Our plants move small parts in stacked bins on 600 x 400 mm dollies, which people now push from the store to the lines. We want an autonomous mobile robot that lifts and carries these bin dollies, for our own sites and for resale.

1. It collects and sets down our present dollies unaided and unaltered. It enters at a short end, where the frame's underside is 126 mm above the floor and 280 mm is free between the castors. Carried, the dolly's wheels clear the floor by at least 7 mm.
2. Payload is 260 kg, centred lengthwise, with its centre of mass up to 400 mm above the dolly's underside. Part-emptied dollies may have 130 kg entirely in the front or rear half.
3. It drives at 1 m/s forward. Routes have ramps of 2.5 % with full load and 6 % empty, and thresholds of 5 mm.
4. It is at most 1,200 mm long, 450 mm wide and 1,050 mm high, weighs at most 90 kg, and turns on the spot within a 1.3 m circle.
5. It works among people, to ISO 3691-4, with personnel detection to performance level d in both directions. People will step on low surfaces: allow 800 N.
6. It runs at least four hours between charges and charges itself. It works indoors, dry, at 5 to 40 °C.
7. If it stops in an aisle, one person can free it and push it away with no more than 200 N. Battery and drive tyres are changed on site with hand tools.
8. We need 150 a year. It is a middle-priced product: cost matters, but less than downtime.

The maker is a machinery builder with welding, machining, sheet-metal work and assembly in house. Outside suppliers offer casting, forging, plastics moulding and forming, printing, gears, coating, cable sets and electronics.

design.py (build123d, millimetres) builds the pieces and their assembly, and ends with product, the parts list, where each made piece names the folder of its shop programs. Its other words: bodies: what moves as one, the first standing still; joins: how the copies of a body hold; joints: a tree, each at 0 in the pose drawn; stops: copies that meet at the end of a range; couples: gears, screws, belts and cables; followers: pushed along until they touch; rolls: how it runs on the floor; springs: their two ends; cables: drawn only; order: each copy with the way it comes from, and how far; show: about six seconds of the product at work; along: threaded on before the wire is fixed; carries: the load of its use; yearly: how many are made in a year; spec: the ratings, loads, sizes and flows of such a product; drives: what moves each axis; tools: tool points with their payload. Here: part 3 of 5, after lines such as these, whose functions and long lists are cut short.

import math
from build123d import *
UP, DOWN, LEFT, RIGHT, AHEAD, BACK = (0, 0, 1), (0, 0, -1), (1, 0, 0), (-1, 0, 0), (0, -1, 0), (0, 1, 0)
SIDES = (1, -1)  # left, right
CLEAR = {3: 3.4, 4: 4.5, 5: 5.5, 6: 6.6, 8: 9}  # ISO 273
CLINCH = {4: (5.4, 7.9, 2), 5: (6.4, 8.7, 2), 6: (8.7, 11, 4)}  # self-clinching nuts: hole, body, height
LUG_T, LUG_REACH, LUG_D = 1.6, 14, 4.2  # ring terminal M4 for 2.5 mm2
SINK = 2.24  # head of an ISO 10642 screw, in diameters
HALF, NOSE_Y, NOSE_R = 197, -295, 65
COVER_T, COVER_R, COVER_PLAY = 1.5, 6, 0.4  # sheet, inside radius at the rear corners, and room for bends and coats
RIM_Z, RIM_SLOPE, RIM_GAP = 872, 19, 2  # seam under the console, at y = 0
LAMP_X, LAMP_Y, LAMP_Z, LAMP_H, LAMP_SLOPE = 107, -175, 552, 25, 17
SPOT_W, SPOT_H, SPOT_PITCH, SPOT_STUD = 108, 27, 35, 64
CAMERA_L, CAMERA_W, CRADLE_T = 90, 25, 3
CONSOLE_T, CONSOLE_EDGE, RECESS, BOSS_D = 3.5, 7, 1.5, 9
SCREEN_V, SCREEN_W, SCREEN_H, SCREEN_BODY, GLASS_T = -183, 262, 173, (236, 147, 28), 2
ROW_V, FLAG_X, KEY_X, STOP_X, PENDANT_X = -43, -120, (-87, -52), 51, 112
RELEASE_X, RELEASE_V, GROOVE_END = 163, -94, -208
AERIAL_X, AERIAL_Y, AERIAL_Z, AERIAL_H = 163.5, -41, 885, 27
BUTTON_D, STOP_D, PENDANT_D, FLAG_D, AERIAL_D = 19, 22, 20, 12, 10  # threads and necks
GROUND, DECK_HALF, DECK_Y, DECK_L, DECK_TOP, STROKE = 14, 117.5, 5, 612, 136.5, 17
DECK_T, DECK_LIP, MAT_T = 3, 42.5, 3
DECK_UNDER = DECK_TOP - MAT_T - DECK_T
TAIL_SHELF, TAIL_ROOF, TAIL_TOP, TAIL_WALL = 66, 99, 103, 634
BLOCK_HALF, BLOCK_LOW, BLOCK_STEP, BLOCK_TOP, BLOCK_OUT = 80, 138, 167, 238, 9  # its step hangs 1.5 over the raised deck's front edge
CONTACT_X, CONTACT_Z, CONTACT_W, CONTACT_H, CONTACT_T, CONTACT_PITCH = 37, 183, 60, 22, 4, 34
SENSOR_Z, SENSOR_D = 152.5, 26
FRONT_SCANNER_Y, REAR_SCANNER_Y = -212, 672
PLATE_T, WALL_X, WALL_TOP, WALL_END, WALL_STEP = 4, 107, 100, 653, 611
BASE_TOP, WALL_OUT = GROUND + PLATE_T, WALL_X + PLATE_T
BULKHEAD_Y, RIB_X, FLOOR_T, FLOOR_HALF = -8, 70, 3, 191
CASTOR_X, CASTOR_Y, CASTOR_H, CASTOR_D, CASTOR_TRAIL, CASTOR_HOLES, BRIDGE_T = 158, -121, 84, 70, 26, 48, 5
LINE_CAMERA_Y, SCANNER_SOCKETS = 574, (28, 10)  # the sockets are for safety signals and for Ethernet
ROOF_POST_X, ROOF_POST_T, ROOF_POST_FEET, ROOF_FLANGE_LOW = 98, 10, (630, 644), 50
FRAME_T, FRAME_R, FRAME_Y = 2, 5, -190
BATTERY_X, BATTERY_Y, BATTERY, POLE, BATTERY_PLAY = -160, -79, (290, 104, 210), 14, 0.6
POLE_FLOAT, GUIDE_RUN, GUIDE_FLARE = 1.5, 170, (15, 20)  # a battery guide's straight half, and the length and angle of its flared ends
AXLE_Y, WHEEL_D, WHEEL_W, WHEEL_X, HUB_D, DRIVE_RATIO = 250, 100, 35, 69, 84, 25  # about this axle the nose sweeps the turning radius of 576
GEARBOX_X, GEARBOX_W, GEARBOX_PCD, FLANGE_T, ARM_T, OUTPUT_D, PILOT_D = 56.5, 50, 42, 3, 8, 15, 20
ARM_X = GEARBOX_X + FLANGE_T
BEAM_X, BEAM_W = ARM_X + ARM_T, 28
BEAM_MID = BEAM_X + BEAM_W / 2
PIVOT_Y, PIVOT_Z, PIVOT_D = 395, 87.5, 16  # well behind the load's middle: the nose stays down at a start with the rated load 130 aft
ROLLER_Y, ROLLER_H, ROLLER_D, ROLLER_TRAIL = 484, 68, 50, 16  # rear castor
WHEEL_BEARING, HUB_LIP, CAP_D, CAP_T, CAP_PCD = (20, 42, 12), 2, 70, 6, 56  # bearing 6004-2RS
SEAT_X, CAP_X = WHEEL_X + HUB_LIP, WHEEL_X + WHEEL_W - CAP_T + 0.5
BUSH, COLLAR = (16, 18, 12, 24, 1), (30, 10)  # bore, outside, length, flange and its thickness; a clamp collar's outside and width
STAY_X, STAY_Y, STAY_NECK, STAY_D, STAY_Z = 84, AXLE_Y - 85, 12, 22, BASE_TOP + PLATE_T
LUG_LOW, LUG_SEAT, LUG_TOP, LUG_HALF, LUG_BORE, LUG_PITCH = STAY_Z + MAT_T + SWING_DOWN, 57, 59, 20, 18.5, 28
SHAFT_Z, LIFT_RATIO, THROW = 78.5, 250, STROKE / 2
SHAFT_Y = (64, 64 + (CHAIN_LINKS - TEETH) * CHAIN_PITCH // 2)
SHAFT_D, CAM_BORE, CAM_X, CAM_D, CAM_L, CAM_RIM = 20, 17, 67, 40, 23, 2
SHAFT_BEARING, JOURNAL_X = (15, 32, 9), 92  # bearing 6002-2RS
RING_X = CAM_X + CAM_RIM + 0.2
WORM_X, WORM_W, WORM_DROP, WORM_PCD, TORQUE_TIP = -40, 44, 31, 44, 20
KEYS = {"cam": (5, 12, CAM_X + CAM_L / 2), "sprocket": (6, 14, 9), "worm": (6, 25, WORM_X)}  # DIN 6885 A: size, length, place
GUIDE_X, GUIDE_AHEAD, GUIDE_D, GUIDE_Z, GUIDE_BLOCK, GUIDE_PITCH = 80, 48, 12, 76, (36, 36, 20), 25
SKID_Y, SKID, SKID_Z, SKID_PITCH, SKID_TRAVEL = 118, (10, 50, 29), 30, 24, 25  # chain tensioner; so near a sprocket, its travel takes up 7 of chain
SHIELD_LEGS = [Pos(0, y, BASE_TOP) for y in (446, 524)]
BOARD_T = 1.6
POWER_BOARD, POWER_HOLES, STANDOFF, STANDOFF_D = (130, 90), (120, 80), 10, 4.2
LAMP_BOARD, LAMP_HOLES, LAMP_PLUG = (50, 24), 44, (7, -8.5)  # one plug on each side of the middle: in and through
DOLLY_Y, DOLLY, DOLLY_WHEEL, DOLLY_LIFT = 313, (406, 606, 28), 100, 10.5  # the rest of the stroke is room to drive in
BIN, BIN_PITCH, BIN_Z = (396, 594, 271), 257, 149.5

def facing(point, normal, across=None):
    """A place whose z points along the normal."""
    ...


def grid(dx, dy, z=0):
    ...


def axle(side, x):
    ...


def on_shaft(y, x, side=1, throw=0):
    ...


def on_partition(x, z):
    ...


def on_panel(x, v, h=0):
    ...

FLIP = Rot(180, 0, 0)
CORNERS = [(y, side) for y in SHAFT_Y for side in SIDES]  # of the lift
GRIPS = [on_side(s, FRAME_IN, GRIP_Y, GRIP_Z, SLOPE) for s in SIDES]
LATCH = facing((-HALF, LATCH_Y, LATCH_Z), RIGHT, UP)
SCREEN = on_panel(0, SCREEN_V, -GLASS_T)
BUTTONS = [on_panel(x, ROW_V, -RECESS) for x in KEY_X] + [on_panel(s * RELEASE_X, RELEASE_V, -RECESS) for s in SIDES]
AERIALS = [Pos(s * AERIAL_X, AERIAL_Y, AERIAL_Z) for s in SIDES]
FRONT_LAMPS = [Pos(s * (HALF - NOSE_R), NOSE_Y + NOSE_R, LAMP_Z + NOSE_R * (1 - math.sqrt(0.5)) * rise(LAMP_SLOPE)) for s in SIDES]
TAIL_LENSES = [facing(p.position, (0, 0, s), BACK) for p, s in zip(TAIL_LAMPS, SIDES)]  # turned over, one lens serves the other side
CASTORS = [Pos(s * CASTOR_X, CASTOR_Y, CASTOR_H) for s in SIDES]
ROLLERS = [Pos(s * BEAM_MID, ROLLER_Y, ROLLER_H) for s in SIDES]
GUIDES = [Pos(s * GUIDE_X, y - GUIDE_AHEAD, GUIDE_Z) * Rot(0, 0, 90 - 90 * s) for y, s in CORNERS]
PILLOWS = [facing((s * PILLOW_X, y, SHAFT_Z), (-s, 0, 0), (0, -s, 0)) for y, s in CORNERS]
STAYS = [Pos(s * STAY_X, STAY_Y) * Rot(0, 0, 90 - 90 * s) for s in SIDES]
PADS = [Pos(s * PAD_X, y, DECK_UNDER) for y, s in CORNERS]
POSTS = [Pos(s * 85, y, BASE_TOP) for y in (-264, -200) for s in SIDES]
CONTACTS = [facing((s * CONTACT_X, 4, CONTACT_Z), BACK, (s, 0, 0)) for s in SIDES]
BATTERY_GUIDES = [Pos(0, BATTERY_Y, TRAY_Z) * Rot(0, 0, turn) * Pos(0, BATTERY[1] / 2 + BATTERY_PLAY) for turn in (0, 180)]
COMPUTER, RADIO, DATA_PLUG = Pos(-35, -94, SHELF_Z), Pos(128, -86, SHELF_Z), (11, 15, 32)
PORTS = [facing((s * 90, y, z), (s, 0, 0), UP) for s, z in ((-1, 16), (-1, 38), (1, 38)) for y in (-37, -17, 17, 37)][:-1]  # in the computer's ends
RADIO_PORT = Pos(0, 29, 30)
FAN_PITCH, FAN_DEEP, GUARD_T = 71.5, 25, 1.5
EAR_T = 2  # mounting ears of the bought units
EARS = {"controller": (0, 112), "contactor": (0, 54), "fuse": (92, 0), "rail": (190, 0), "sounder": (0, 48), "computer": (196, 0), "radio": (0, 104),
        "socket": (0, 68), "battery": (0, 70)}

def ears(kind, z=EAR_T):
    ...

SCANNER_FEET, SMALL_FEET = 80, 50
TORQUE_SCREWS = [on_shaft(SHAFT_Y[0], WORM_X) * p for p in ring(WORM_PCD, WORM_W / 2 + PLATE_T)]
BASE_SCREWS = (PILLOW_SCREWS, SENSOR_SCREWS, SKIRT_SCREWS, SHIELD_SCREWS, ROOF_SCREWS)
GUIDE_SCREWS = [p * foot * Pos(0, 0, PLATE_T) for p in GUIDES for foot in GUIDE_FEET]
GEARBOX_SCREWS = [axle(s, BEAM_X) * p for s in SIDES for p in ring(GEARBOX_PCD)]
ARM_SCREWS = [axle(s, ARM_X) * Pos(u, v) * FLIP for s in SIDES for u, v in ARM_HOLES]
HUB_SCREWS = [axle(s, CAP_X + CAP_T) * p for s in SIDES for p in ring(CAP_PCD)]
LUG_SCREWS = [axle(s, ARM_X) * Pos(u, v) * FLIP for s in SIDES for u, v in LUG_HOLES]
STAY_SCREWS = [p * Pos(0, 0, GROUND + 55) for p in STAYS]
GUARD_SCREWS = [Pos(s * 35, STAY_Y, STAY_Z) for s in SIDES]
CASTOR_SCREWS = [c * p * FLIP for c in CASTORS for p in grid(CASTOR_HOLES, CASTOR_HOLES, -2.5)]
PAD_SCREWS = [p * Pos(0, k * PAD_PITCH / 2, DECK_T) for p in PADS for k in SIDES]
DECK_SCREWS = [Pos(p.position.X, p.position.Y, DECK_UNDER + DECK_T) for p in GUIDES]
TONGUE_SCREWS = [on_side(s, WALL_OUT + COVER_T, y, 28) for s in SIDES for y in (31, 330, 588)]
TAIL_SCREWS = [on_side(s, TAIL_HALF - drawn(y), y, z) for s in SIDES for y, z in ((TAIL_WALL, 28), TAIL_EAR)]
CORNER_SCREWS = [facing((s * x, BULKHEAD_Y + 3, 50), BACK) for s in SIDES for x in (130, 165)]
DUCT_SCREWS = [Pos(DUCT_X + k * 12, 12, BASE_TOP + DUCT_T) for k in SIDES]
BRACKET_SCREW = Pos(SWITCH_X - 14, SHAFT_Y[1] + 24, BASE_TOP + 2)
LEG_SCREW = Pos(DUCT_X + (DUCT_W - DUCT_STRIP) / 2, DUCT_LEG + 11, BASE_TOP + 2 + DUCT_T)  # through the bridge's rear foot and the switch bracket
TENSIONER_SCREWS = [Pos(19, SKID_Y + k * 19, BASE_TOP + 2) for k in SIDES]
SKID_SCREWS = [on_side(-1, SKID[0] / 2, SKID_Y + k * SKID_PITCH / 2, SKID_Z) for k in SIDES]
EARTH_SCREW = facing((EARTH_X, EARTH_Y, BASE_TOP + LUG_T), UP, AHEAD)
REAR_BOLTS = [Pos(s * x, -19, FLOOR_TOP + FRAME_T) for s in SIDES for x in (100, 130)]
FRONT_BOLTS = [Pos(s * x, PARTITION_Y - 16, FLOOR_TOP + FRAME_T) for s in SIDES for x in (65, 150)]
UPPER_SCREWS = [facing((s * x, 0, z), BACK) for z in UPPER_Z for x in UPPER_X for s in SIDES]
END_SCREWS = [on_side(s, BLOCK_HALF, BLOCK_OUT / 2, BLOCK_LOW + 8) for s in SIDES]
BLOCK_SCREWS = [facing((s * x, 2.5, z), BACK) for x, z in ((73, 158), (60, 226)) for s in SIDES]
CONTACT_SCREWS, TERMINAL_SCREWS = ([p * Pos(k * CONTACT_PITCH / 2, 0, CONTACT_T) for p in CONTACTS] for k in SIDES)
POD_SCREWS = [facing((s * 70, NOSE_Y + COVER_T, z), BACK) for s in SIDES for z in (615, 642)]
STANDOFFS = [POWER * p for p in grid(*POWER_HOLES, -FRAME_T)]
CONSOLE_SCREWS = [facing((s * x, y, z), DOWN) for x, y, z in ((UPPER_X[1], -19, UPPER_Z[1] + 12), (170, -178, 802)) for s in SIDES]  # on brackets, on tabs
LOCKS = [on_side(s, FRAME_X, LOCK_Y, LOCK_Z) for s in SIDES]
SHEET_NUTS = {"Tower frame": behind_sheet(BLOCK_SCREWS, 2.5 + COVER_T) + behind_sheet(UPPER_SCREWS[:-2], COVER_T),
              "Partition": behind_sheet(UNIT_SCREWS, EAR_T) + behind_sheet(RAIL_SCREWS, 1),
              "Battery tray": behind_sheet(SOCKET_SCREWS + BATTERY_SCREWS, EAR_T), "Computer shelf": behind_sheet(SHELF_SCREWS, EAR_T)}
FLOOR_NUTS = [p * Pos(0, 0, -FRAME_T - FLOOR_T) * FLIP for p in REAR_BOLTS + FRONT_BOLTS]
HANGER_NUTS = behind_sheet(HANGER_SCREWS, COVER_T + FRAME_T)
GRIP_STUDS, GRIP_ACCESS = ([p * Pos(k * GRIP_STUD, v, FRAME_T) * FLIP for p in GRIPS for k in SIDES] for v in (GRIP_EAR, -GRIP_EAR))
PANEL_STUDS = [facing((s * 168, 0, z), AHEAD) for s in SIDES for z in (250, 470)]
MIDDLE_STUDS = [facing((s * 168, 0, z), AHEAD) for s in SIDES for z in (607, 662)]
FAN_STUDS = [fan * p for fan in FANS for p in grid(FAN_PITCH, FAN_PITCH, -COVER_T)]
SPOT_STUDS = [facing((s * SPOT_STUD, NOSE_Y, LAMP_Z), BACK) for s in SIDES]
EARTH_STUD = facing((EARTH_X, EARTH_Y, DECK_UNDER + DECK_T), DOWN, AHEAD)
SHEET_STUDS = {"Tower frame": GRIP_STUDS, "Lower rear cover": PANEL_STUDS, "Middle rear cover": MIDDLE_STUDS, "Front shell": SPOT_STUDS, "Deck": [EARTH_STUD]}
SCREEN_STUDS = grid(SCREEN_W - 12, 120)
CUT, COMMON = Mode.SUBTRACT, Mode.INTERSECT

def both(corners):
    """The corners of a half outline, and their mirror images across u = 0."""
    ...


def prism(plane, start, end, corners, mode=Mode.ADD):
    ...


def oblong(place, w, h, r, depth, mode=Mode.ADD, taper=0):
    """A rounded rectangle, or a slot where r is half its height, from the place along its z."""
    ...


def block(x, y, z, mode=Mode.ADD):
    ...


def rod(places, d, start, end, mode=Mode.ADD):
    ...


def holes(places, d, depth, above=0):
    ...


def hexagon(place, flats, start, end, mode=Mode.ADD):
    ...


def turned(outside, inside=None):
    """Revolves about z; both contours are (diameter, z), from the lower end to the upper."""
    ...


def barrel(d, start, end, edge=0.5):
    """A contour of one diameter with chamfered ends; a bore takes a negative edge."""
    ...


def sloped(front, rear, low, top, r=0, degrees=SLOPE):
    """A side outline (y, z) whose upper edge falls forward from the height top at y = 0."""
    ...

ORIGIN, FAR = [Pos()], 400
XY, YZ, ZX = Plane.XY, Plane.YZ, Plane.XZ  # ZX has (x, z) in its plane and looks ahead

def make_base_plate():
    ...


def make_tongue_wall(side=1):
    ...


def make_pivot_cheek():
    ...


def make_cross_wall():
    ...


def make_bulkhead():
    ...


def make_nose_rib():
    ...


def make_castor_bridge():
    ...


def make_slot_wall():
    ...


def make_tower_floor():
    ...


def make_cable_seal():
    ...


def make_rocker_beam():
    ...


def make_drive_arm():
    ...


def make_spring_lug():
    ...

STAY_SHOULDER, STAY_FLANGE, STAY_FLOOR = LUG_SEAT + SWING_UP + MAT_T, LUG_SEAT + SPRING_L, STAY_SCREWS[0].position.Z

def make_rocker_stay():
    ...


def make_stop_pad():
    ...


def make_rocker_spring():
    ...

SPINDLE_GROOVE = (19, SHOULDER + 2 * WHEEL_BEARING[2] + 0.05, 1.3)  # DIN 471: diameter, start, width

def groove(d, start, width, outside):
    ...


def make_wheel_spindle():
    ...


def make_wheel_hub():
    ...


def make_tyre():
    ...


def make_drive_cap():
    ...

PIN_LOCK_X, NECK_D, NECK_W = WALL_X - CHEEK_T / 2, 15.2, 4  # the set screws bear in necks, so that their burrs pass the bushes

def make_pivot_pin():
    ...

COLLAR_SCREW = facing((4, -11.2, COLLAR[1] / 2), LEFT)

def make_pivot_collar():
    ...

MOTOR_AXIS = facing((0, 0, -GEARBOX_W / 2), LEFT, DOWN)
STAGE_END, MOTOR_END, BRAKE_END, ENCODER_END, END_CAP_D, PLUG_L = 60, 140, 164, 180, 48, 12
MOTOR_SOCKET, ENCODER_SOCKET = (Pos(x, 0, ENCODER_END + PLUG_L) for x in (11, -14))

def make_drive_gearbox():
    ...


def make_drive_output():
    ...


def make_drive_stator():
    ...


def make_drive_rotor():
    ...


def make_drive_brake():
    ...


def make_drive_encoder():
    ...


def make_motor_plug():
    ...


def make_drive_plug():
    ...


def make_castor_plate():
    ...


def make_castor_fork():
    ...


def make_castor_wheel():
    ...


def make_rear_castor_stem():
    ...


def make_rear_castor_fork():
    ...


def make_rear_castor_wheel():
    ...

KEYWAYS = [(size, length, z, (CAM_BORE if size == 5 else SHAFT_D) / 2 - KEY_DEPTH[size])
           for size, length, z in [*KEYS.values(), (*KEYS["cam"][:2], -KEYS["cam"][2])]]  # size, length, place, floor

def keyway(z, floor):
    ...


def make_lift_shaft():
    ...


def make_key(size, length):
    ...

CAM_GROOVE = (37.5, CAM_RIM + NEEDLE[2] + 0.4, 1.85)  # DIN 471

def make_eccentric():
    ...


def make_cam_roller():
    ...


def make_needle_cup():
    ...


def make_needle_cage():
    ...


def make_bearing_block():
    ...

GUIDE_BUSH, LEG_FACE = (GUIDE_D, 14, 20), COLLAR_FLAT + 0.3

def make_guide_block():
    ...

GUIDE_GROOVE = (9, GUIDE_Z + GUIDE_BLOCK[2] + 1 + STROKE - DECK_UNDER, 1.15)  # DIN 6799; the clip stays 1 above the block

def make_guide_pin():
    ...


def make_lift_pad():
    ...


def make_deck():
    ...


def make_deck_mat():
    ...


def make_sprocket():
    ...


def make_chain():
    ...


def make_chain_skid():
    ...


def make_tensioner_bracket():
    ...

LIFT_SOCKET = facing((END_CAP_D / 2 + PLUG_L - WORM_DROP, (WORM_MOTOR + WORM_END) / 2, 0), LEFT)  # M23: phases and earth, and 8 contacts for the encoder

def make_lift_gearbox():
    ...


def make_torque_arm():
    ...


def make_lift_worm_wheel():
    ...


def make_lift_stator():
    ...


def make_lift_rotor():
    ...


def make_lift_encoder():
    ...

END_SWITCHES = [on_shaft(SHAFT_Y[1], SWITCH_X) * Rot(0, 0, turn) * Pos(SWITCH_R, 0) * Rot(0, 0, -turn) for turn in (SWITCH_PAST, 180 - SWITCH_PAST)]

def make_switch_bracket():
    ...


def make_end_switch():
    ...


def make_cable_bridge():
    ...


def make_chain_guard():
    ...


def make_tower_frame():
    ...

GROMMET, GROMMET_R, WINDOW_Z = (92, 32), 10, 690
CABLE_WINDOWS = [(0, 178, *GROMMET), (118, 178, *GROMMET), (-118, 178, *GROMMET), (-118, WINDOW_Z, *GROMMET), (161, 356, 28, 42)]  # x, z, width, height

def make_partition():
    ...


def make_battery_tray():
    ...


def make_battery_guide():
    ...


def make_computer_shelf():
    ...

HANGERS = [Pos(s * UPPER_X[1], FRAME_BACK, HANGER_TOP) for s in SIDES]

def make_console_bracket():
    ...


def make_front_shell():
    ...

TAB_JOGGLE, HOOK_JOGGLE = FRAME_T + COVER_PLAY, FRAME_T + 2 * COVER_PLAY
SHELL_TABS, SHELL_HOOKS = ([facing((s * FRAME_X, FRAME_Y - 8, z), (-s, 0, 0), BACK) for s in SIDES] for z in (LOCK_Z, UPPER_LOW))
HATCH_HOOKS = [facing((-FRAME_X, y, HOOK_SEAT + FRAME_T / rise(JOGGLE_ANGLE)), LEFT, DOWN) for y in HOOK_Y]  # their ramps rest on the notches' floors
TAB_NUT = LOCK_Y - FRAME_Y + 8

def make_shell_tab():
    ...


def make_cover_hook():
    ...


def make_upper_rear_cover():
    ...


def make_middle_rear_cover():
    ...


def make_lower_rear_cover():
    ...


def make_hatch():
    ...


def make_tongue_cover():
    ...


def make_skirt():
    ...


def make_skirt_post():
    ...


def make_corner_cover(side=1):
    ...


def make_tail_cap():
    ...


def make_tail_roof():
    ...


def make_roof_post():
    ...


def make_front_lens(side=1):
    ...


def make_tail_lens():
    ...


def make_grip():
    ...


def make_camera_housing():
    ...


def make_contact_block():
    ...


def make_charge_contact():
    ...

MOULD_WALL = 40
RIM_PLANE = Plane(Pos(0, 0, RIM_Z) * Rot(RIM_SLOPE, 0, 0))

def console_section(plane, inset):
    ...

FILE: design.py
def console_body(wall=0):
    """The console's outside, or the room so far inside it."""
    levels = [(RIM_PLANE, wall), (Plane(on_panel(0, 0, -6 - wall / 2)), wall + 0.6), (Plane(on_panel(0, 0, -wall)), CONSOLE_EDGE + wall / 2)]
    with BuildPart() as body:
        loft([console_section(*level) for level in levels], ruled=True)
    return body.part


def sunk(place, w, h, r, depth, grow=0):
    """A recess in the console's face, with walls that draw along z."""
    with BuildSketch(Plane(place * Pos(0, 0, -depth))) as floor:
        RectangleRounded(w, h, r)
    with BuildSketch(Plane(Pos(0, 0, 2 * depth + 2) * place * Pos(0, 0, -depth))) as mouth:
        RectangleRounded(w + 2 * grow, h + 2 * grow, r + grow)
    loft([floor.sketch, mouth.sketch], ruled=True, mode=CUT)


AERIAL_SEAT = 3.5


def screen_opening():
    sunk(on_panel(0, SCREEN_V), SCREEN_BODY[0] + 2, SCREEN_BODY[1] + 5, 3, CONSOLE_T + 1, 0.4)


def console_skin():
    with BuildPart() as skin:
        add(console_body())
        with Locations(*[p * Pos(0, 0, -5.5) for p in AERIALS]):
            Cone(12.5, 10.5, 11)
        sunk(on_panel(0, SCREEN_V), SCREEN_W + 1, SCREEN_H + 2, 4, GLASS_T, 0.3)
        sunk(on_panel(sum(KEY_X) / 2, ROW_V), 62, 27, 13, RECESS, 0.5)
        for s in SIDES:
            sunk(on_panel(s * RELEASE_X, (RELEASE_V + GROOVE_END) / 2), 27, RELEASE_V - GROOVE_END + 27, 13, RECESS, 0.5)
        screen_opening()
    return skin.part


def console_room():
    with BuildPart() as fittings:
        with Locations(*[p * Pos(0, 0, -FRAME_T - 20) for p in CONSOLE_SCREWS]):  # bosses for threaded inserts
            Cone(BOSS_D / 2 + 0.6, BOSS_D / 2, 40)
        holes(CONSOLE_SCREWS, 5, FRAME_T + 7)
        with Locations(*[p * Pos(0, 0, -FRAME_T - 22) for p in CONSOLE_SCREWS]):
            Cone(2, 2.3, 30, mode=CUT)
        split(bisect_by=Plane(on_panel(0, 0, 0.5 - CONSOLE_T)), keep=Keep.BOTTOM)
    with BuildPart() as room:
        add(console_body(CONSOLE_T))
        prism(YZ, -HALF - MOULD_WALL, HALF + MOULD_WALL, sloped(NOSE_Y - MOULD_WALL, MOULD_WALL, 730, RIM_Z, degrees=RIM_SLOPE))
        with Locations(*[p * Pos(0, 0, -AERIAL_SEAT - 7) for p in AERIALS]):
            Cone(10, 9, 14)
        add(fittings.part, mode=CUT)
        screen_opening()
    return room.part


def console_moulding():
    with BuildPart() as shot:
        add(console_skin())
        with BuildPart(mode=Mode.PRIVATE) as below:
            prism(YZ, -FAR / 2, FAR / 2, sloped(NOSE_Y - 5, 5, 740, RIM_Z, degrees=RIM_SLOPE))
        add(below.part)
        add(console_room(), mode=CUT)
    return shot.part


PANEL_HOLES = [*[(p, BUTTON_D + 0.2) for p in BUTTONS], (on_panel(STOP_X, ROW_V), STOP_D + 0.3), (on_panel(PENDANT_X, ROW_V), PENDANT_D + 0.2),
               (on_panel(FLAG_X, ROW_V), FLAG_D),
               *[(p, AERIAL_D + 0.5) for p in AERIALS], *[(SCREEN * p, CLEAR[4]) for p in SCREEN_STUDS]]


def make_console():
    with BuildPart() as console:
        add(console_moulding())
        for place, d in PANEL_HOLES:
            holes([place], d, 5, 1)
    return console.part


# ---------------------------------------------------------------- boards
def make_power_board():
    with BuildPart() as board:
        oblong(Pos(), *POWER_BOARD, 3, BOARD_T)
        holes(grid(*POWER_HOLES), 3.2, 0, BOARD_T)
    return board.part


def make_lamp_board():
    with BuildPart() as board:
        oblong(Pos(), *LAMP_BOARD, 2, BOARD_T)
        holes([Pos(k * LAMP_HOLES / 2, 0) for k in SIDES], 2.7, 0, BOARD_T)
    return board.part


# ---------------------------------------------------------------- bought units: their outsides only
def make_revolved(outside, inside=None):
    with BuildPart() as piece:
        turned(outside, inside)
    return piece.part


def make_sleeve(bore, outside, start, end):
    return make_revolved([(outside, start), (outside, end)], [(bore, start), (bore, end)])


def feet(pitch):
    return [Pos(k * pitch / 2, 0) * FLIP for k in SIDES]


def make_front_scanner():
    with BuildPart() as body:
        prism(XY, 0, 68, both([(55, -55, 50), (55, 55, 6)]))
        turned([(110, 60), (110, 76), (96, 79)])
        oblong(Pos(0, 51.5, 60), 96, 7, 3, 57)  # its back, in the blind quarter
        holes(feet(SCANNER_FEET), 5, 11)
        rod([facing((x, 55, 35), BACK) for x in SCANNER_SOCKETS], 15, 0, PLUG_L)
    return body.part


def make_front_scanner_window():
    with BuildPart() as hood:
        turned([(94, 79), (86, 117)])
        oblong(Pos(0, -8, 117), 110, 126, 12, 6)
    return hood.part

def make_rear_scanner():
    with BuildPart() as body:
        prism(XY, 0, 44, both([(40, -40, 4), (40, 38, 30)]))
        holes(feet(SMALL_FEET), 5, 11)
        rod([facing((x, -40, 22), AHEAD) for x in SCANNER_SOCKETS], 15, 0, PLUG_L)
    return body.part


def make_rear_scanner_window():
    top = TAIL_TOP - BASE_TOP
    heads = [Rot(0, 0, 120 * k) * Pos(20, 0, top) for k in range(3)]
    with BuildPart() as hood:
        turned([(70, 44), (70, 50), (62, 51), (66, 78), (70, 79), (70, top)])
        oblong(Pos(0, -35, 44), 66, 10, 2, TAIL_ROOF - 2 - BASE_TOP - 44)  # its back, in the blind quarter
        holes(heads, 6.5, 1.2)
        rod(heads, 5.5, -1.2, -0.2)  # the cap's three screws
        for p in heads:
            hexagon(p, 2, -1.2, 0, CUT)
    return hood.part


LINE_SOCKET = facing((-22, 26, 14), BACK)


def make_line_camera():
    with BuildPart() as body:
        oblong(Pos(), 64, 36, 4, 27)
        holes(ORIGIN, 16, 0, 4)  # lens and ring light
        holes(feet(SMALL_FEET), 5, 11)
        rod([LINE_SOCKET], 10, -8, 0)
    return body.part


def make_stereo_camera():
    with BuildPart() as camera:
        oblong(Pos(), CAMERA_L, CAMERA_W, CAMERA_W, -CAMERA_W)
        for x, d in ((-30, 11), (-8, 13), (22, 11), (36, 7)):
            holes([Pos(x, 0)], d, 1.2)
        holes([Pos(k * 22.5, 0, -CAMERA_W) * FLIP for k in SIDES], 3, 5)
    return camera.part


def make_warning_spot():
    with BuildPart() as lamp:  # z = 0 is the shell's inner face
        oblong(Pos(0, 0, COVER_T), SPOT_W, SPOT_H, 2, -32)
        oblong(Pos(), 2 * SPOT_STUD + 14, 16, 4, -EAR_T)
        holes([Pos(k * SPOT_STUD, 0) for k in SIDES], CLEAR[4], EAR_T)
        holes([Pos(k * SPOT_PITCH, 0, COVER_T) for k in (-1, 0, 1)], SPOT_H - 2, 4)
    return lamp.part


def make_warning_spot_lenses():
    with BuildPart() as lenses:
        rod([Pos(k * SPOT_PITCH, 0) for k in (-1, 0, 1)], SPOT_H - 2, COVER_T - 4, COVER_T + 1.5)
        fillet(lenses.edges().filter_by(GeomType.CIRCLE).group_by(Axis.Z)[-1], 1.4)
    return lenses.part


DISPLAY = (219, 136)


def make_touchscreen():
    with BuildPart() as screen:
        oblong(Pos(), SCREEN_W, SCREEN_H, 3, GLASS_T)
        oblong(Pos(), *SCREEN_BODY[:2], 3, -SCREEN_BODY[2])
        oblong(Pos(0, 0, GLASS_T), *DISPLAY, 1, -1, CUT)
        rod(SCREEN_STUDS, 4, -9, 0)
    return screen.part


def make_touchscreen_display():
    with BuildPart() as glass:
        oblong(Pos(0, 0, GLASS_T), *DISPLAY, 1, -1)
    return glass.part


def make_panel_nut(d, flats, t):
    with BuildPart() as nut:
        hexagon(Pos(), flats, 0, t)
        holes(ORIGIN, d, 0, t)
    return nut.part


def make_stop_button():
    return make_revolved([(STOP_D, -18), (STOP_D, 0), (30, 0), (30, 3), (24, 7), (24, 13)])


def make_stop_button_head():
    return make_revolved([(28, 13), (31, 14), (31, 24), (28, 26.5)])


def make_stop_button_contacts():
    with BuildPart() as contacts:
        oblong(Pos(0, 0, -13), 38, 28, 2, -30)
        holes(ORIGIN, STOP_D, 18)
    return contacts.part


BUTTON_DEEP = 44  # with its plug on


def make_push_button():
    return make_revolved([(15, -BUTTON_DEEP), (15, -24), (14, -24), (14, -16), (BUTTON_D, -16), (BUTTON_D, 0), (22, 0), (22, 1), (20, 2.2), (16, 2.2), (16, 1.6),
                          (14, 1.6), (14, 2.2)])


def make_pendant_socket():
    return make_revolved([(PENDANT_D, -22), (PENDANT_D, 0), (30, 0), (30, 2.5), (24, 2.5), (24, 5), (27, 5), (27, 13), (24, 15), (8, 15), (8, 17)])


def make_flag_plug():
    barb = -CONSOLE_T - 0.1
    return make_revolved([(FLAG_D - 1, -8), (FLAG_D + 0.8, barb), (FLAG_D - 0.1, barb), (FLAG_D - 0.1, 0), (16, 0), (14, 1.5)],
                         [(FLAG_D - 2, -8), (FLAG_D - 2, 0), (0, 0), (0, 1.5)])


def make_aerial():
    with BuildPart() as stub:
        turned([(AERIAL_D, -12), (AERIAL_D, 0), (20, 0), (19, AERIAL_H)])
        fillet(stub.faces().sort_by(Axis.Z)[-1].edges(), 7)
    return stub.part


def make_dolly_sensor():
    return make_revolved([(8, -11), (8, 0), (SENSOR_D, 0), (SENSOR_D, BLOCK_OUT - 2)])


def make_cover_lock():
    with BuildPart() as lock:
        turned([(6, -11), (6, 0), (20, 0), (20, 3), (16, 5.5)])
        hexagon(Pos(), 6, 2, 6, CUT)
    return lock.part


def eared(kind, w, h, depth, r=3):
    """A unit's case on a mounting plate with two ears."""
    dx, dy = EARS[kind]
    oblong(Pos(), w, h, r, depth)
    oblong(Pos(), dx + 12 if dx else min(w, 30), dy + 12 if dy else min(h, 30), 3, EAR_T)
    holes(ears(kind), CLEAR[4], EAR_T)


def make_motor_controller():
    with BuildPart() as unit:
        eared("controller", 76, 100, 26)
        for k in range(-4, 5):
            block((k * 8 - 1.5, k * 8 + 1.5), (-42, 42), (26, 34))
        for x in (-27, 27):
            for s in SIDES:
                block((x - 9, x + 9), (s * 50, s * 58), (8, 22))  # keyed plugs
    return unit.part


def make_contactor():
    with BuildPart() as unit:
        eared("contactor", 40, 38, 48, 14)
        for k in SIDES:
            hexagon(Pos(k * 10, 0), 10, 48, 55)
    return unit.part


def make_main_fuse():
    with BuildPart() as unit:
        eared("fuse", 76, 26, 28)
    return unit.part


def make_sounder():
    with BuildPart() as unit:
        eared("sounder", 36, 34, 18, 16)
        holes([Pos(0, 0, 18)], 6, 3)
    return unit.part


def make_mounting_rail():
    with BuildPart() as rail:  # EN 60715, 35 x 7.5
        half = [(13.5, 0), (13.5, 6.5), (17.5, 6.5), (17.5, 7.5), (12.5, 7.5), (12.5, 1)]
        prism(YZ, -105, 105, both(half))
        holes(ears("rail", 1), CLEAR[4], 1)
    return rail.part


def rail_module(w, h, depth):
    with BuildPart() as unit:
        oblong(Pos(0, 0, 3.5), w, h, 3, depth)
        prism(YZ, -w, w, both([(18, 0), (18, 3.5), (16.9, 6.5), (17.5, 6.5), (17.5, 7.5)]), CUT)  # clips over the rail
        for s in SIDES:
            block((6 - w / 2, w / 2 - 6), (s * h / 2, s * (h / 2 + 6)), (20, 50))  # plug-in terminals
    return unit.part


def make_safety_controller():
    return rail_module(90, 90, 70)


def make_converter():
    return rail_module(60, 90, 70)


def make_computer():
    with BuildPart() as unit:
        eared("computer", 180, 100, 48)
        for k in range(-5, 6):
            block((-86, 86), (k * 9 - 1.5, k * 9 + 1.5), (48, 60))
        for p in PORTS:  # with the plugs in
            oblong(p, *DATA_PLUG[:2], 2, DATA_PLUG[2])
    return unit.part


def make_radio():
    with BuildPart() as unit:
        eared("radio", 60, 88, 30)
        rod([Pos(k * 18, 0) for k in SIDES], 8, 30, 40)
        oblong(RADIO_PORT, *DATA_PLUG[:2], 2, DATA_PLUG[2])
    return unit.part


def make_fan():
    with BuildPart() as fan:
        oblong(Pos(), 80, 80, 4, FAN_DEEP)
        holes(ORIGIN, 76, 0, FAN_DEEP)
        holes(grid(FAN_PITCH, FAN_PITCH), CLEAR[4], 0, FAN_DEEP)
        rod(ORIGIN, 35, 0, FAN_DEEP - 2)
        for k in range(7):
            with Locations(Rot(0, 0, k * 360 / 7) * Pos(27, 0, 12) * Rot(40, 0, 0)):
                Box(22.6, 16, 1.2)
    return fan.part


def make_fan_guard():
    with BuildPart() as guard:
        for d in range(76, 20, -16):
            rod(ORIGIN, d, 0, GUARD_T)
            holes(ORIGIN, d - 2 * GUARD_T, 0, GUARD_T)
        for turn in (45, -45):
            oblong(Rot(0, 0, turn), 100, GUARD_T, GUARD_T, GUARD_T)
        rod(grid(FAN_PITCH, FAN_PITCH), 8, 0, GUARD_T)
        holes(grid(FAN_PITCH, FAN_PITCH), CLEAR[4], 0, GUARD_T)
    return guard.part


def make_battery():
    l, w, h = BATTERY
    with BuildPart() as pack:
        oblong(facing((0, 0, h / 2), LEFT, UP), h, w, 8, l)
        block((-13, 0), (-42, 42), (0, EAR_T))
        holes([Pos(-7, 0) * p for p in ears("battery")], CLEAR[4], EAR_T)
        prism(ZX, -8, 8, [(0, 55), (-24, 55, 10), (-24, 165, 10), (0, 165), (0, 153), (-16, 153, 4), (-16, 67, 4), (0, 67)])  # handle
        pins = [facing((l, k * POLE, 30), LEFT) for k in SIDES]  # blind-mate, with tapered tips
        rod(pins, 8, 0, 14)
        with Locations(*[p * Pos(0, 0, 15.5) for p in pins]):
            Cone(4, 2.5, 3)
    return pack.part


def make_battery_socket():
    with BuildPart() as socket:
        oblong(Pos(14, 0), 26, 58, 3, 50)
        oblong(Pos(14, 0), 26, EARS["socket"][1] + 12, 3, EAR_T)
        holes([Pos(14, 0) * p for p in ears("socket")], CLEAR[4], EAR_T)
        for k in SIDES:
            oblong(Pos(14, k * POLE, 24), 18, 23, 1, 26, CUT)
            with Locations(facing((3, k * POLE, 30), LEFT)):
                Cone(8, 4 + POLE_FLOAT, 4, mode=CUT)  # funnel
    return socket.part


def make_socket_pole():
    with BuildPart() as pole:
        oblong(Pos(14, 0, 24), 18, 23 - 2 * POLE_FLOAT, 1, 26)  # floats in its pocket
        rod([facing((0, 0, 30), LEFT)], 8, 0, 19, CUT)
        with Locations(facing((5.5, 0, 30), LEFT)):
            Cone(5, 4, 1, mode=CUT)
    return pole.part


# ---------------------------------------------------------------- the load: a dolly with three bins
DOLLY_AXLES = [facing((s * 172, y, DOLLY_LIFT + DOLLY_WHEEL / 2 - DECK_TOP), LEFT) for s in SIDES for y in (-172, 240)]


def make_dolly():
    w, l, h = DOLLY
    with BuildPart() as frame:
        oblong(Pos(), w, l, 8, h)
        oblong(Pos(0, 0, BIN_Z - DECK_TOP), w - 6, l - 6, 5, h, CUT)
        for y in (-140, 140):
            oblong(Pos(0, y), 270, 230, 10, h, CUT)
        for p in DOLLY_AXLES:
            x, y, z = p.position
            oblong(Pos(x, y - 34), 62, 84, 6, -3)
            rod([Pos(x, y - 34)], 58, -13, 0)
            for s in SIDES:
                prism(YZ, x + s * 20.5 - 1.5, x + s * 20.5 + 1.5, [(y - 56, -10), (y - 12, -10), (y + 16, z - 14, 9), (y - 10, z - 8, 9), (y - 48, -36, 20)])
            rod([p], 10, -22, 22)
            hexagon(p, 15, 22, 28)
            hexagon(p, 15, -28, -22)
    return frame.part


def make_dolly_wheel():
    with BuildPart() as wheel:
        turned([(92, -16), (DOLLY_WHEEL, -10), (DOLLY_WHEEL, 10), (92, 16)], [(10, -16), (10, 16)])
        for s in SIDES:
            groove(26, s * 14 - 2, 4, 66)
    return wheel.part


def make_bin():
    w, l, h = BIN
    foot = h - BIN_PITCH
    with BuildPart() as box:
        oblong(Pos(0, 0, foot), w, l, 8, BIN_PITCH)
        oblong(Pos(), w - 30, l - 30, 6, foot)
        oblong(Pos(0, 0, foot + 3), w - 29, l - 29, 6, h, CUT)
        for s in SIDES:
            wall = facing((s * w / 2, 0, foot), (s, 0, 0), (0, s, 0))
            for u, width in ((-170, 150), (0, 166), (170, 150)):
                oblong(wall * Pos(u, 123), width, 194, 4, -11, CUT)
            oblong(wall * Pos(0, 242), 120, 22, 9, -9, CUT)
            holes([wall * Pos(k * 268, v) for k in SIDES for v in (80, 205)], 11, 8)
            end = facing((0, s * l / 2, foot), (0, s, 0), (-s, 0, 0))
            oblong(end * Pos(0, 105), 310, 150, 4, -11, CUT)
            prism(Plane(end), -20, 0, both([(55, 188, 20), (78, 228, 6)]), CUT)  # hand hole
    return box.part


# ---------------------------------------------------------------- standard parts
def screw(head, d, length, socket, socket_top):
    with BuildPart() as piece:
        turned([(0.8 * d, -length), (d, 0.1 * d - length), *head])
        hexagon(Pos(), socket, socket_top - 0.35 * d, socket_top, CUT)
    return piece.part


def make_button_screw(d, length):  # ISO 7380
    across = {3: 5.7, 4: 7.6, 5: 9.5, 6: 10.5}[d]
    return screw([(d, 0), (across, 0), (across, 0.08 * d), (0.85 * across, 0.32 * d), (0.52 * across, 0.55 * d)], d, length, {3: 2, 4: 2.5, 5: 3, 6: 4}[d], 0.55 * d)


def make_flat_screw(d, length):  # ISO 10642
    return screw([(d, (1 - SINK) * d / 2), (SINK * d, 0)], d, length, {4: 2.5, 5: 3, 6: 4, 8: 5}[d], 0)


def make_cap_screw(d, length):  # ISO 4762
    across = {4: 7, 6: 10}[d]
    return screw([(d, 0), (across, 0), (across, 0.9 * d), (0.9 * across, d)], d, length, d - 1, d)


def make_set_screw(length):  # ISO 4026 M5
    return screw([(5, 0)], 5, length, 2.5, 0)


def make_stud(length):  # self-clinching, M4
    return make_revolved([(4, 0), (4, length - 0.5), (3.1, length)])


def make_tapping_screw():
    return make_revolved([(0.4, -6.5), (2.2, -4.7), (2.2, 0), (4.2, 0), (4.2, 1), (2.8, 1.8)])


def make_lock_nut():  # ISO 10511 M4
    with BuildPart() as nut:
        hexagon(Pos(), 7, 0, 3.2)
        rod(ORIGIN, 6.6, 3.2, 5)
        holes(ORIGIN, 4, 0, 5)
    return nut.part


def make_clinch_nut(d):
    shank, body, height = CLINCH[d]
    return make_revolved([(shank, -0.9), (shank, 0), (body, 0), (body, height)], [(d, -0.9), (d, height)])


def make_ring_terminal():  # the wire leaves along x
    tube = facing((LUG_REACH, 0, LUG_D / 2), LEFT)
    with BuildPart() as lug:
        oblong(Pos(1.5, 0), 11, 8, 4, LUG_T)
        rod([tube], LUG_D, -8.5, 0)
        holes([tube], 2.6, 7)
        holes(ORIGIN, 4.3, 0, LUG_T)
    return lug.part


def make_circlip(bore, t, width, lug):  # DIN 471
    with BuildPart() as clip:
        rod([Pos(-0.2 * width, 0)], bore + 1.6 * width, 0, t)
        block((bore / 2 - 1, bore / 2 + lug - 0.5), (-6, 6), (0, t))
        holes(ORIGIN, bore, 0, t)
        block((0, bore), (-1.8, 1.8), (0, t), CUT)
        holes([Pos(bore / 2 + lug / 2 - 0.5, 4 * k) for k in SIDES], 2, 0, t)  # for the pliers
    return clip.part


def make_e_clip(bore, outside, t, mouth):  # DIN 6799, open to -x
    with BuildPart() as clip:
        rod(ORIGIN, outside, 0, t)
        holes(ORIGIN, bore, 0, t)
        block((-outside, 0), (-mouth / 2, mouth / 2), (0, t), CUT)
    return clip.part


def make_grommet(w, h):
    lip, t = 2.5, 1.5
    with BuildPart() as lining:
        oblong(Pos(), w, h, GROMMET_R, -FRAME_T)
        for z in (0, -FRAME_T - t):
            oblong(Pos(0, 0, z), w + 2 * lip, h + 2 * lip, GROMMET_R + lip, t)
        oblong(Pos(0, 0, t), w - 2 * t, h - 2 * t, GROMMET_R - t, -10, CUT)
    return lining.part


def make_rocker_bush():
    bore, outside, length, flange, t = BUSH
    outside += 0.04  # before it is pressed in
    return make_revolved([(outside - 0.5, t - length), (outside, t - length + 0.6), (outside, 0), (flange, 0), (flange, t)], [(bore, t - length), (bore, t)])


def bearing_rings(bore, outside, width):
    between = bore + 0.32 * (outside - bore)
    return make_sleeve(bore, between, 0, width), make_revolved(barrel(outside, 0, width, 0.3), [(between + 0.2, 0), (between + 0.2, width)])


# ---------------------------------------------------------------- where the moving pieces sit
HANDS = (("left", 1, 1), ("right", -1, 2))  # name, side, number of its copies
SHAFTS = [on_shaft(y, 0) for y in SHAFT_Y]
WORM = on_shaft(SHAFT_Y[0], WORM_X)
DRIVES = [axle(s, GEARBOX_X) for s in SIDES]
WHEELS = [axle(s, WHEEL_X) for s in SIDES]
WHEEL_BEARINGS = [axle(s, SEAT_X + k * WHEEL_BEARING[2]) for s in SIDES for k in (0, 1)]
ROCKER_BUSHES = [facing((s * BEAM_MID + k * BEAM_W / 2, PIVOT_Y, PIVOT_Z), (k, 0, 0)) for s in SIDES for k in SIDES]
CHEEKS = [facing((s * WALL_X, PIVOT_Y, PIVOT_Z), (-s, 0, 0), (0, -s, 0)) for s in SIDES]
COLLARS = [facing((s * (BEAM_X - BUSH[4] - 0.1), PIVOT_Y, PIVOT_Z), (-s, 0, 0), UP) for s in SIDES]
PIN_SCREWS = [Pos(s * PIN_LOCK_X, PIVOT_Y, PIVOT_Z + NECK_D / 2 + 12) for s in SIDES]
STOP_PADS = [p * Pos(0, 0, z) for p in STAYS for z in (STAY_Z, STAY_SHOULDER - MAT_T)]  # under and over each lug
END_CAPS = [p * MOTOR_AXIS * Rot(0, 0, -45 * s) for p, s in zip(DRIVES, SIDES)]  # a quarter turn apart: each M23 lies low and inboard, clear of its castor
DRIVE_PLUGS, MOTOR_PLUGS = [p * ENCODER_SOCKET for p in END_CAPS], [*[p * MOTOR_SOCKET for p in END_CAPS], WORM * LIFT_SOCKET]
LINE_CAMERA = Pos(0, LINE_CAMERA_Y, BASE_TOP)
CAMS = [on_shaft(y, CAM_X, s, THROW) for y, s in CORNERS]
RINGS = [on_shaft(y, RING_X, s, THROW) for y, s in CORNERS]
JOURNALS = [on_shaft(y, JOURNAL_X, s) for y, s in CORNERS]
SET_SCREWS = [p * facing((0, SHAFT_D / 2 + 6, 10), BACK) for p in SHAFTS]
CASTOR_WHEELS = [p * facing((0, CASTOR_TRAIL, CASTOR_D / 2 - CASTOR_H), LEFT) for p in CASTORS]
ROLLER_WHEELS = [p * facing((0, ROLLER_TRAIL, ROLLER_D / 2 - ROLLER_H), LEFT) for p in ROLLERS]
STOP_BUTTON, PENDANT, SPOT = on_panel(STOP_X, ROW_V), on_panel(PENDANT_X, ROW_V), facing((0, NOSE_Y + COVER_T, LAMP_Z), AHEAD, LEFT)
DOLLY_SENSOR = facing((0, 2, SENSOR_Z), BACK)
LOAD = Pos(0, DOLLY_Y, DECK_TOP)
GRIP_NUTS = [p * Pos(0, 0, FRAME_T + 3) for p in GRIP_STUDS]
COVER_NUTS, MIDDLE_NUTS = ([p * Pos(0, 0, COVER_T + FRAME_T) for p in studs] for studs in (PANEL_STUDS, MIDDLE_STUDS))
SPOT_NUTS = [p * Pos(0, 0, COVER_T + EAR_T) for p in SPOT_STUDS]
SCREEN_NUTS = [SCREEN * p * Pos(0, 0, GLASS_T - CONSOLE_T) * FLIP for p in SCREEN_STUDS]
CONTACT_NUTS, TERMINAL_NUTS = ([p * Pos(0, 0, -CONTACT_T - 10) * FLIP for p in screws] for screws in (CONTACT_SCREWS, TERMINAL_SCREWS))
LUGS = [*[p * Pos(0, 0, 3.2) for p in TERMINAL_NUTS], EARTH_STUD * Pos(0, 0, DECK_T), EARTH_SCREW * Pos(0, 0, -LUG_T)]  # plus, minus, deck, chassis
LUG_NUTS = [p * Pos(0, 0, LUG_T) for p in LUGS[:3]]
SKID_NUTS = [p * Pos(0, 0, -SKID[0] - 2) * FLIP for p in SKID_SCREWS]
FAN_NUTS = [p * Pos(0, 0, COVER_T + FAN_DEEP + GUARD_T) for p in FAN_STUDS]
NUTS = (GRIP_NUTS, COVER_NUTS, MIDDLE_NUTS, SPOT_NUTS, SCREEN_NUTS, CONTACT_NUTS, LUG_NUTS, SKID_NUTS, FAN_NUTS)
GUIDE_PINS = [p * Pos(0, 0, DECK_UNDER - GUIDE_Z) for p in GUIDES]
GUIDE_CLIPS = [p * Pos(0, 0, GUIDE_GROOVE[1]) * Rot(0, 0, 180) for p in GUIDE_PINS]
LOCK_NUTS = [p * Pos(TAB_NUT, 0, TAB_JOGGLE + COVER_T) for p in SHELL_TABS] + [LATCH * Pos(0, 0, -COVER_T - FRAME_T) * FLIP]
POD_INSERTS, CONSOLE_INSERTS = [p * Pos(0, 0, -COVER_T) for p in POD_SCREWS], [p * Pos(0, 0, -FRAME_T) for p in CONSOLE_SCREWS]
SENSOR_NUTS = [DOLLY_SENSOR * Pos(0, 0, -2 - COVER_T) * FLIP, *[p * Pos(0, 0, 2) for p in END_SWITCHES]]
BOARD_SCREWS = [p * Pos(0, 0, FRAME_T + STANDOFF + BOARD_T) for p in STANDOFFS]


def under_panel(places, depth=CONSOLE_T):
    return [p * Pos(0, 0, -depth) * FLIP for p in places]


if __name__ == "__main__":
    rib, bridge, grommet = make_nose_rib(), make_castor_bridge(), make_grommet(*GROMMET)
    beam, bush, arm, spindle = make_rocker_beam(), make_rocker_bush(), make_drive_arm(), make_wheel_spindle()
    hub, tyre, cap = make_wheel_hub(), make_tyre(), make_drive_cap()
    cheek, collar, guide_clip, drive_plug = make_pivot_cheek(), make_pivot_collar(), make_e_clip(9, 18.5, 1.1, 7.6), make_drive_plug()
    spring_lug, stay, stop_pad, spring = make_spring_lug(), make_rocker_stay(), make_stop_pad(), make_rocker_spring()
    wheel_inner, wheel_outer = bearing_rings(*WHEEL_BEARING)
    shaft_inner, shaft_outer = bearing_rings(*SHAFT_BEARING)
    wheel_clip, cam_clip = make_circlip(SPINDLE_GROOVE[0], 1.2, 2.6, 4), make_circlip(CAM_GROOVE[0], 1.75, 4.4, 6)
    gearbox, output, motor, rotor = make_drive_gearbox(), make_drive_output(), make_drive_stator(), make_drive_rotor()
    brake, encoder, motor_plug, roof_post = make_drive_brake(), make_drive_encoder(), make_motor_plug(), make_roof_post()
    plate, fork, castor = make_castor_plate(), make_castor_fork(), make_castor_wheel()
    stem, rear_fork, rear_castor = make_rear_castor_stem(), make_rear_castor_fork(), make_rear_castor_wheel()
    shaft, cam, roller, cup, cage = make_lift_shaft(), make_eccentric(), make_cam_roller(), make_needle_cup(), make_needle_cage()
    cam_key, sprocket_key, sprocket, set_screw = make_key(*KEYS["cam"][:2]), make_key(*KEYS["sprocket"][:2]), make_sprocket(), make_set_screw(6)
    pillow, guide, guide_pin = make_bearing_block(), make_guide_block(), make_guide_pin()
    guide_bush, standoff = make_sleeve(GUIDE_D, GUIDE_BUSH[1] + 0.03, 0, GUIDE_BUSH[2]), make_sleeve(3, STANDOFF_D, 0, FRAME_T + STANDOFF)
    pad, end_switch, side_cover, post, grip = make_lift_pad(), make_end_switch(), make_tongue_cover(), make_skirt_post(), make_grip()
    tab, hook, lock, tail_lens, lamp_board = make_shell_tab(), make_cover_hook(), make_cover_lock(), make_tail_lens(), make_lamp_board()
    camera, contact, button, aerial, pole = make_stereo_camera(), make_charge_contact(), make_push_button(), make_aerial(), make_socket_pole()
    controller, contactor, dolly_wheel, box = make_motor_controller(), make_contactor(), make_dolly_wheel(), make_bin()
    battery_guide, lug, brass_nut = make_battery_guide(), make_ring_terminal(), make_panel_nut(4, 7, 3.2)
    fan, fan_guard, hanger = make_fan(), make_fan_guard(), make_console_bracket()
    m3x6, m4x6, m4x8, m4x10 = make_button_screw(3, 6), make_button_screw(4, 6), make_button_screw(4, 8), make_button_screw(4, 10)
    m4x20, m5x8, m5x12, tapping = make_button_screw(4, 20), make_button_screw(5, 8), make_button_screw(5, 12), make_tapping_screw()
    flat_m4x10, flat_m4x20, flat_m4x25, flat_m5x12 = make_flat_screw(4, 10), make_flat_screw(4, 20), make_flat_screw(4, 25), make_flat_screw(5, 12)
    flat_m5x20, flat_m6x20, flat_m8x25, m5x25 = make_flat_screw(5, 20), make_flat_screw(6, 20), make_flat_screw(8, 25), make_button_screw(5, 25)
    cap_m4x12, cap_m6x55, pin_screw = make_cap_screw(4, 12), make_cap_screw(6, 55), make_set_screw(12)
    stud, fan_stud, nut = make_stud(12), make_stud(35), make_lock_nut()
    clinch_m4, clinch_m5, clinch_m6 = make_clinch_nut(4), make_clinch_nut(5), make_clinch_nut(6)
    insert_m4, insert_m5 = make_sleeve(4, 5, -6, 0), make_sleeve(5, 6, -8, 0)
    button_nut, aerial_nut, sensor_nut = make_panel_nut(BUTTON_D, 22, 3), make_panel_nut(AERIAL_D, 12, 2), make_panel_nut(8, 13, 4)

    assembly = Compound(children=[
        Pos() * make_base_plate(),  # Base plate-1
        Pos() * make_tongue_wall(1),  # Left tongue wall-1
        Pos() * make_tongue_wall(-1),  # Right tongue wall-1
        *[p * cheek for p in CHEEKS],  # Pivot cheek
        Pos() * make_bulkhead(),  # Bulkhead-1
        *[Pos(x, 0) * rib for x in (0, -2 * RIB_X - PLATE_T)],  # Nose rib
        *[p * bridge for p in (Pos(), Pos(0, 0, 2 * CASTOR_H + BRIDGE_T) * Rot(0, 180, 0))],  # Castor bridge
        Pos() * make_slot_wall(),  # Slot wall-1
        Pos() * make_tower_floor(),  # Tower floor-1
        *[p * clinch_m5 for p in FLOOR_NUTS],  # Floor nut
        Pos() * make_tower_frame(),  # Tower frame-1
        Pos() * make_partition(),  # Partition-1
        Pos() * make_battery_tray(),  # Battery tray-1
        *[p * battery_guide for p in BATTERY_GUIDES],  # Battery guide
        Pos() * make_computer_shelf(),  # Computer shelf-1
        *[p * clinch_m4 for places in (*SHEET_NUTS.values(), HANGER_NUTS) for p in places],  # Clinch nut
        *[on_partition(*w[:2]) * grommet for w in CABLE_WINDOWS[:-1]],  # Grommet
        on_partition(*CABLE_WINDOWS[-1][:2]) * make_grommet(*CABLE_WINDOWS[-1][2:]),  # Small grommet-1
        Pos() * make_cable_seal(),  # Cable seal-1
        *[p * m5x8 for p in REAR_BOLTS + FRONT_BOLTS],  # Frame screw, thread lock

        *[facing((s * BEAM_MID, PIVOT_Y, PIVOT_Z), LEFT, BACK) * beam for s in SIDES],  # Rocker beam
        *[p * bush for p in ROCKER_BUSHES],  # Rocker bush
        facing((0, PIVOT_Y, PIVOT_Z), LEFT) * make_pivot_pin(),  # Pivot pin-1
        *[p * pin_screw for p in PIN_SCREWS],  # Pin set screw, thread lock
        *[p * collar for p in COLLARS],  # Pivot collar
        *[p * COLLAR_SCREW * cap_m4x12 for p in COLLARS],  # Collar screw, thread lock
        Pos() * make_cross_wall(),  # Cross wall-1

        *[p * m5x8 for p in GUARD_SCREWS],  # Cross wall screw, thread lock
        *[p * spring_lug for p in STAYS],  # Spring lug
        *[p * flat_m6x20 for p in LUG_SCREWS],  # Lug screw, thread lock
        *[p * Pos(0, 0, LUG_SEAT) * spring for p in STAYS],  # Rocker spring
        *[p * stay for p in STAYS],  # Rocker stay
        *[p * stop_pad for p in STOP_PADS],  # Stop pad
        *[p * cap_m6x55 for p in STAY_SCREWS],  # Stop screw, thread lock
        *[axle(s, ARM_X) * arm for s in SIDES],  # Drive arm
        *[p * flat_m8x25 for p in ARM_SCREWS],  # Arm screw, thread lock
        *[p * spindle for p in DRIVES],  # Wheel spindle
        *[p * flat_m5x20 for p in GEARBOX_SCREWS],  # Gearbox screw, thread lock
        *[p * wheel_inner for p in WHEEL_BEARINGS],  # Wheel bearing inner ring
        *[p * wheel_outer for p in WHEEL_BEARINGS],  # Wheel bearing outer ring
        *[p * Pos(0, 0, SPINDLE_GROOVE[1]) * wheel_clip for p in DRIVES],  # Wheel circlip
        *[p * hub for p in WHEELS],  # Wheel hub
        *[p * tyre for p in WHEELS],  # Tyre
        *[axle(s, CAP_X) * cap for s in SIDES],  # Drive cap
        *[p * flat_m5x12 for p in HUB_SCREWS],  # Hub screw, thread lock
        *[p * gearbox for p in DRIVES],  # Drive gearbox
        *[p * output for p in DRIVES],  # Drive output shaft
        *[p * motor for p in DRIVES],  # Drive stator
        *[p * rotor for p in DRIVES],  # Drive rotor
        *[p * brake for p in DRIVES],  # Drive brake
        *[p * encoder for p in END_CAPS],  # Drive encoder
        *[p * drive_plug for p in DRIVE_PLUGS],  # Drive plug
        *[p * motor_plug for p in MOTOR_PLUGS],  # Motor plug
        *[p * plate for p in CASTORS],  # Front castor plate
        *[p * fork for p in CASTORS],  # Front castor fork
        *[p * castor for p in CASTOR_WHEELS],  # Front castor wheel
        *[p * m5x8 for p in CASTOR_SCREWS],  # Castor screw, thread lock
        *[p * stem for p in ROLLERS],  # Rear castor stem
        *[p * rear_fork for p in ROLLERS],  # Rear castor fork
        *[p * rear_castor for p in ROLLER_WHEELS],  # Rear castor wheel

        *[p * shaft for p in SHAFTS],  # Lift shaft
        *[p * keyway(*k[2:]) * cam_key for p in SHAFTS for k in KEYWAYS[::3]],  # Eccentric key
        *[p * keyway(*KEYWAYS[1][2:]) * sprocket_key for p in SHAFTS],  # Sprocket key
        SHAFTS[0] * keyway(*KEYWAYS[2][2:]) * make_key(*KEYS["worm"][:2]),  # Worm wheel key-1
        *[p * cam for p in CAMS],  # Eccentric
        *[p * cage for p in RINGS],  # Needle bearing needles
        *[p * cup for p in RINGS],  # Needle bearing cup
        *[p * roller for p in RINGS],  # Cam roller
        *[p * Pos(0, 0, CAM_GROOVE[1]) * cam_clip for p in CAMS],  # Roller circlip
        *[p * shaft_inner for p in JOURNALS],  # Shaft bearing inner ring
        *[p * shaft_outer for p in JOURNALS],  # Shaft bearing outer ring
        *[p * pillow for p in PILLOWS],  # Bearing block
        *[p * sprocket for p in SHAFTS],  # Sprocket
        *[p * set_screw for p in SET_SCREWS],  # Sprocket set screw, thread lock
        SHAFTS[0] * make_chain(),  # Chain-1
        Pos() * make_chain_skid(),  # Chain skid-1
        Pos() * make_tensioner_bracket(),  # Tensioner bracket-1
        *[p * m4x20 for p in SKID_SCREWS],  # Skid screw
        Pos() * make_chain_guard(),  # Chain guard-1
        WORM * make_lift_gearbox(),  # Lift gearbox-1
        WORM * make_lift_worm_wheel(),  # Lift worm wheel-1
        WORM * make_lift_stator(),  # Lift stator-1
        WORM * make_lift_rotor(),  # Lift rotor-1
        WORM * make_lift_encoder(),  # Lift encoder-1
        WORM * Pos(0, 0, WORM_W / 2) * make_torque_arm(),  # Torque arm-1
        *[p * m5x12 for p in TORQUE_SCREWS],  # Torque arm screw, thread lock
        *[p * flat_m5x12 for places in BASE_SCREWS for p in places],  # Base screw, thread lock
        *[p * guide for p in GUIDES],  # Guide block
        *[p * guide_bush for p in GUIDES],  # Guide bush
        *[p * flat_m5x12 for p in GUIDE_SCREWS],  # Guide screw, thread lock
        *[p * guide_pin for p in GUIDE_PINS],  # Guide pin
        *[p * guide_clip for p in GUIDE_CLIPS],  # Guide clip
        Pos() * make_deck(),  # Deck-1
        Pos() * make_deck_mat(),  # Deck mat-1
        *[p * pad for p in PADS],  # Lift pad
        *[p * flat_m4x10 for p in PAD_SCREWS],  # Pad screw, thread lock
        *[p * m5x25 for p in DECK_SCREWS],  # Deck screw
        Pos() * make_switch_bracket(),  # Switch bracket-1
        *[p * end_switch for p in END_SWITCHES],  # Lift end switch
        Pos() * make_cable_bridge(),  # Cable bridge-1
        *[p * m4x6 for p in [BRACKET_SCREW, *TENSIONER_SCREWS, *DUCT_SCREWS, EARTH_SCREW]],  # Bracket screw, thread lock
        LEG_SCREW * m4x8,  # Bridge screw, thread lock-1

        Pos() * make_front_shell(),  # Front shell-1
        *[p * tab for p in SHELL_TABS],  # Shell tab
        *[p * lock for p in LOCKS],  # Shell lock
        LATCH * lock,  # Hatch lock-1
        *[p * clinch_m6 for p in LOCK_NUTS],  # Lock nut
        Pos() * make_upper_rear_cover(),  # Upper rear cover-1
        Pos() * make_middle_rear_cover(),  # Middle rear cover-1
        Pos() * make_lower_rear_cover(),  # Lower rear cover-1
        Pos() * make_hatch(),  # Battery hatch-1
        *[p * hook for p in HATCH_HOOKS + SHELL_HOOKS],  # Cover hook
        *[Pos(x, 0) * side_cover for x in (0, -2 * WALL_OUT - COVER_T)],  # Tongue cover
        Pos() * make_skirt(),  # Skirt-1
        *[p * post for p in POSTS],  # Skirt post
        *[p * FLIP * insert_m5 for p in POSTS + SHIELD_LEGS],  # Post insert
        Pos() * make_corner_cover(1),  # Left corner cover-1
        Pos() * make_corner_cover(-1),  # Right corner cover-1
        Pos() * make_tail_cap(),  # Tail cap-1
        Pos() * make_tail_roof(),  # Tail roof-1
        *[Pos(s * ROOF_POST_X, 0) * roof_post for s in SIDES],  # Roof post
        *[p * grip for p in GRIPS],  # Grip
        Pos() * make_camera_housing(),  # Camera housing-1
        *[p * insert_m4 for p in POD_INSERTS + CONSOLE_INSERTS],  # Housing insert
        FRONT_LAMPS[0] * make_front_lens(1),  # Left front lens-1
        FRONT_LAMPS[1] * make_front_lens(-1),  # Right front lens-1
        *[p * tail_lens for p in TAIL_LENSES],  # Tail lens
        Pos() * make_contact_block(),  # Contact block-1
        *[p * tapping for p in END_SCREWS],  # Block end screw
        *[p * contact for p in CONTACTS],  # Charge contact
        *[p * flat_m4x20 for p in CONTACT_SCREWS],  # Contact screw
        *[p * flat_m4x25 for p in TERMINAL_SCREWS],  # Terminal screw
        *[p * brass_nut for p in TERMINAL_NUTS],  # Terminal nut
        *[p * lug for p in LUGS],  # Ring terminal
        Pos() * make_console(),  # Console-1
        *[p * hanger for p in HANGERS],  # Console bracket
        *[p * m4x6 for p in TONGUE_SCREWS + POD_SCREWS],  # Cover screw, thread lock
        *[p * m4x8 for p in BLOCK_SCREWS + CORNER_SCREWS],  # Rear screw, thread lock
        *[p * m4x10 for p in UPPER_SCREWS],  # Upper cover screw, thread lock
        *[p * m4x8 for p in CONSOLE_SCREWS + TAIL_SCREWS],  # Moulding screw, nylon patch
        *[p * stud for places in SHEET_STUDS.values() for p in places],  # Clinch stud
        *[p * nut for places in NUTS for p in places],  # Nut

        Pos(0, FRONT_SCANNER_Y, BASE_TOP) * make_front_scanner(),  # Front safety scanner-1
        Pos(0, FRONT_SCANNER_Y, BASE_TOP) * make_front_scanner_window(),  # Front scanner window-1
        Pos(0, REAR_SCANNER_Y, BASE_TOP) * make_rear_scanner(),  # Rear safety scanner-1
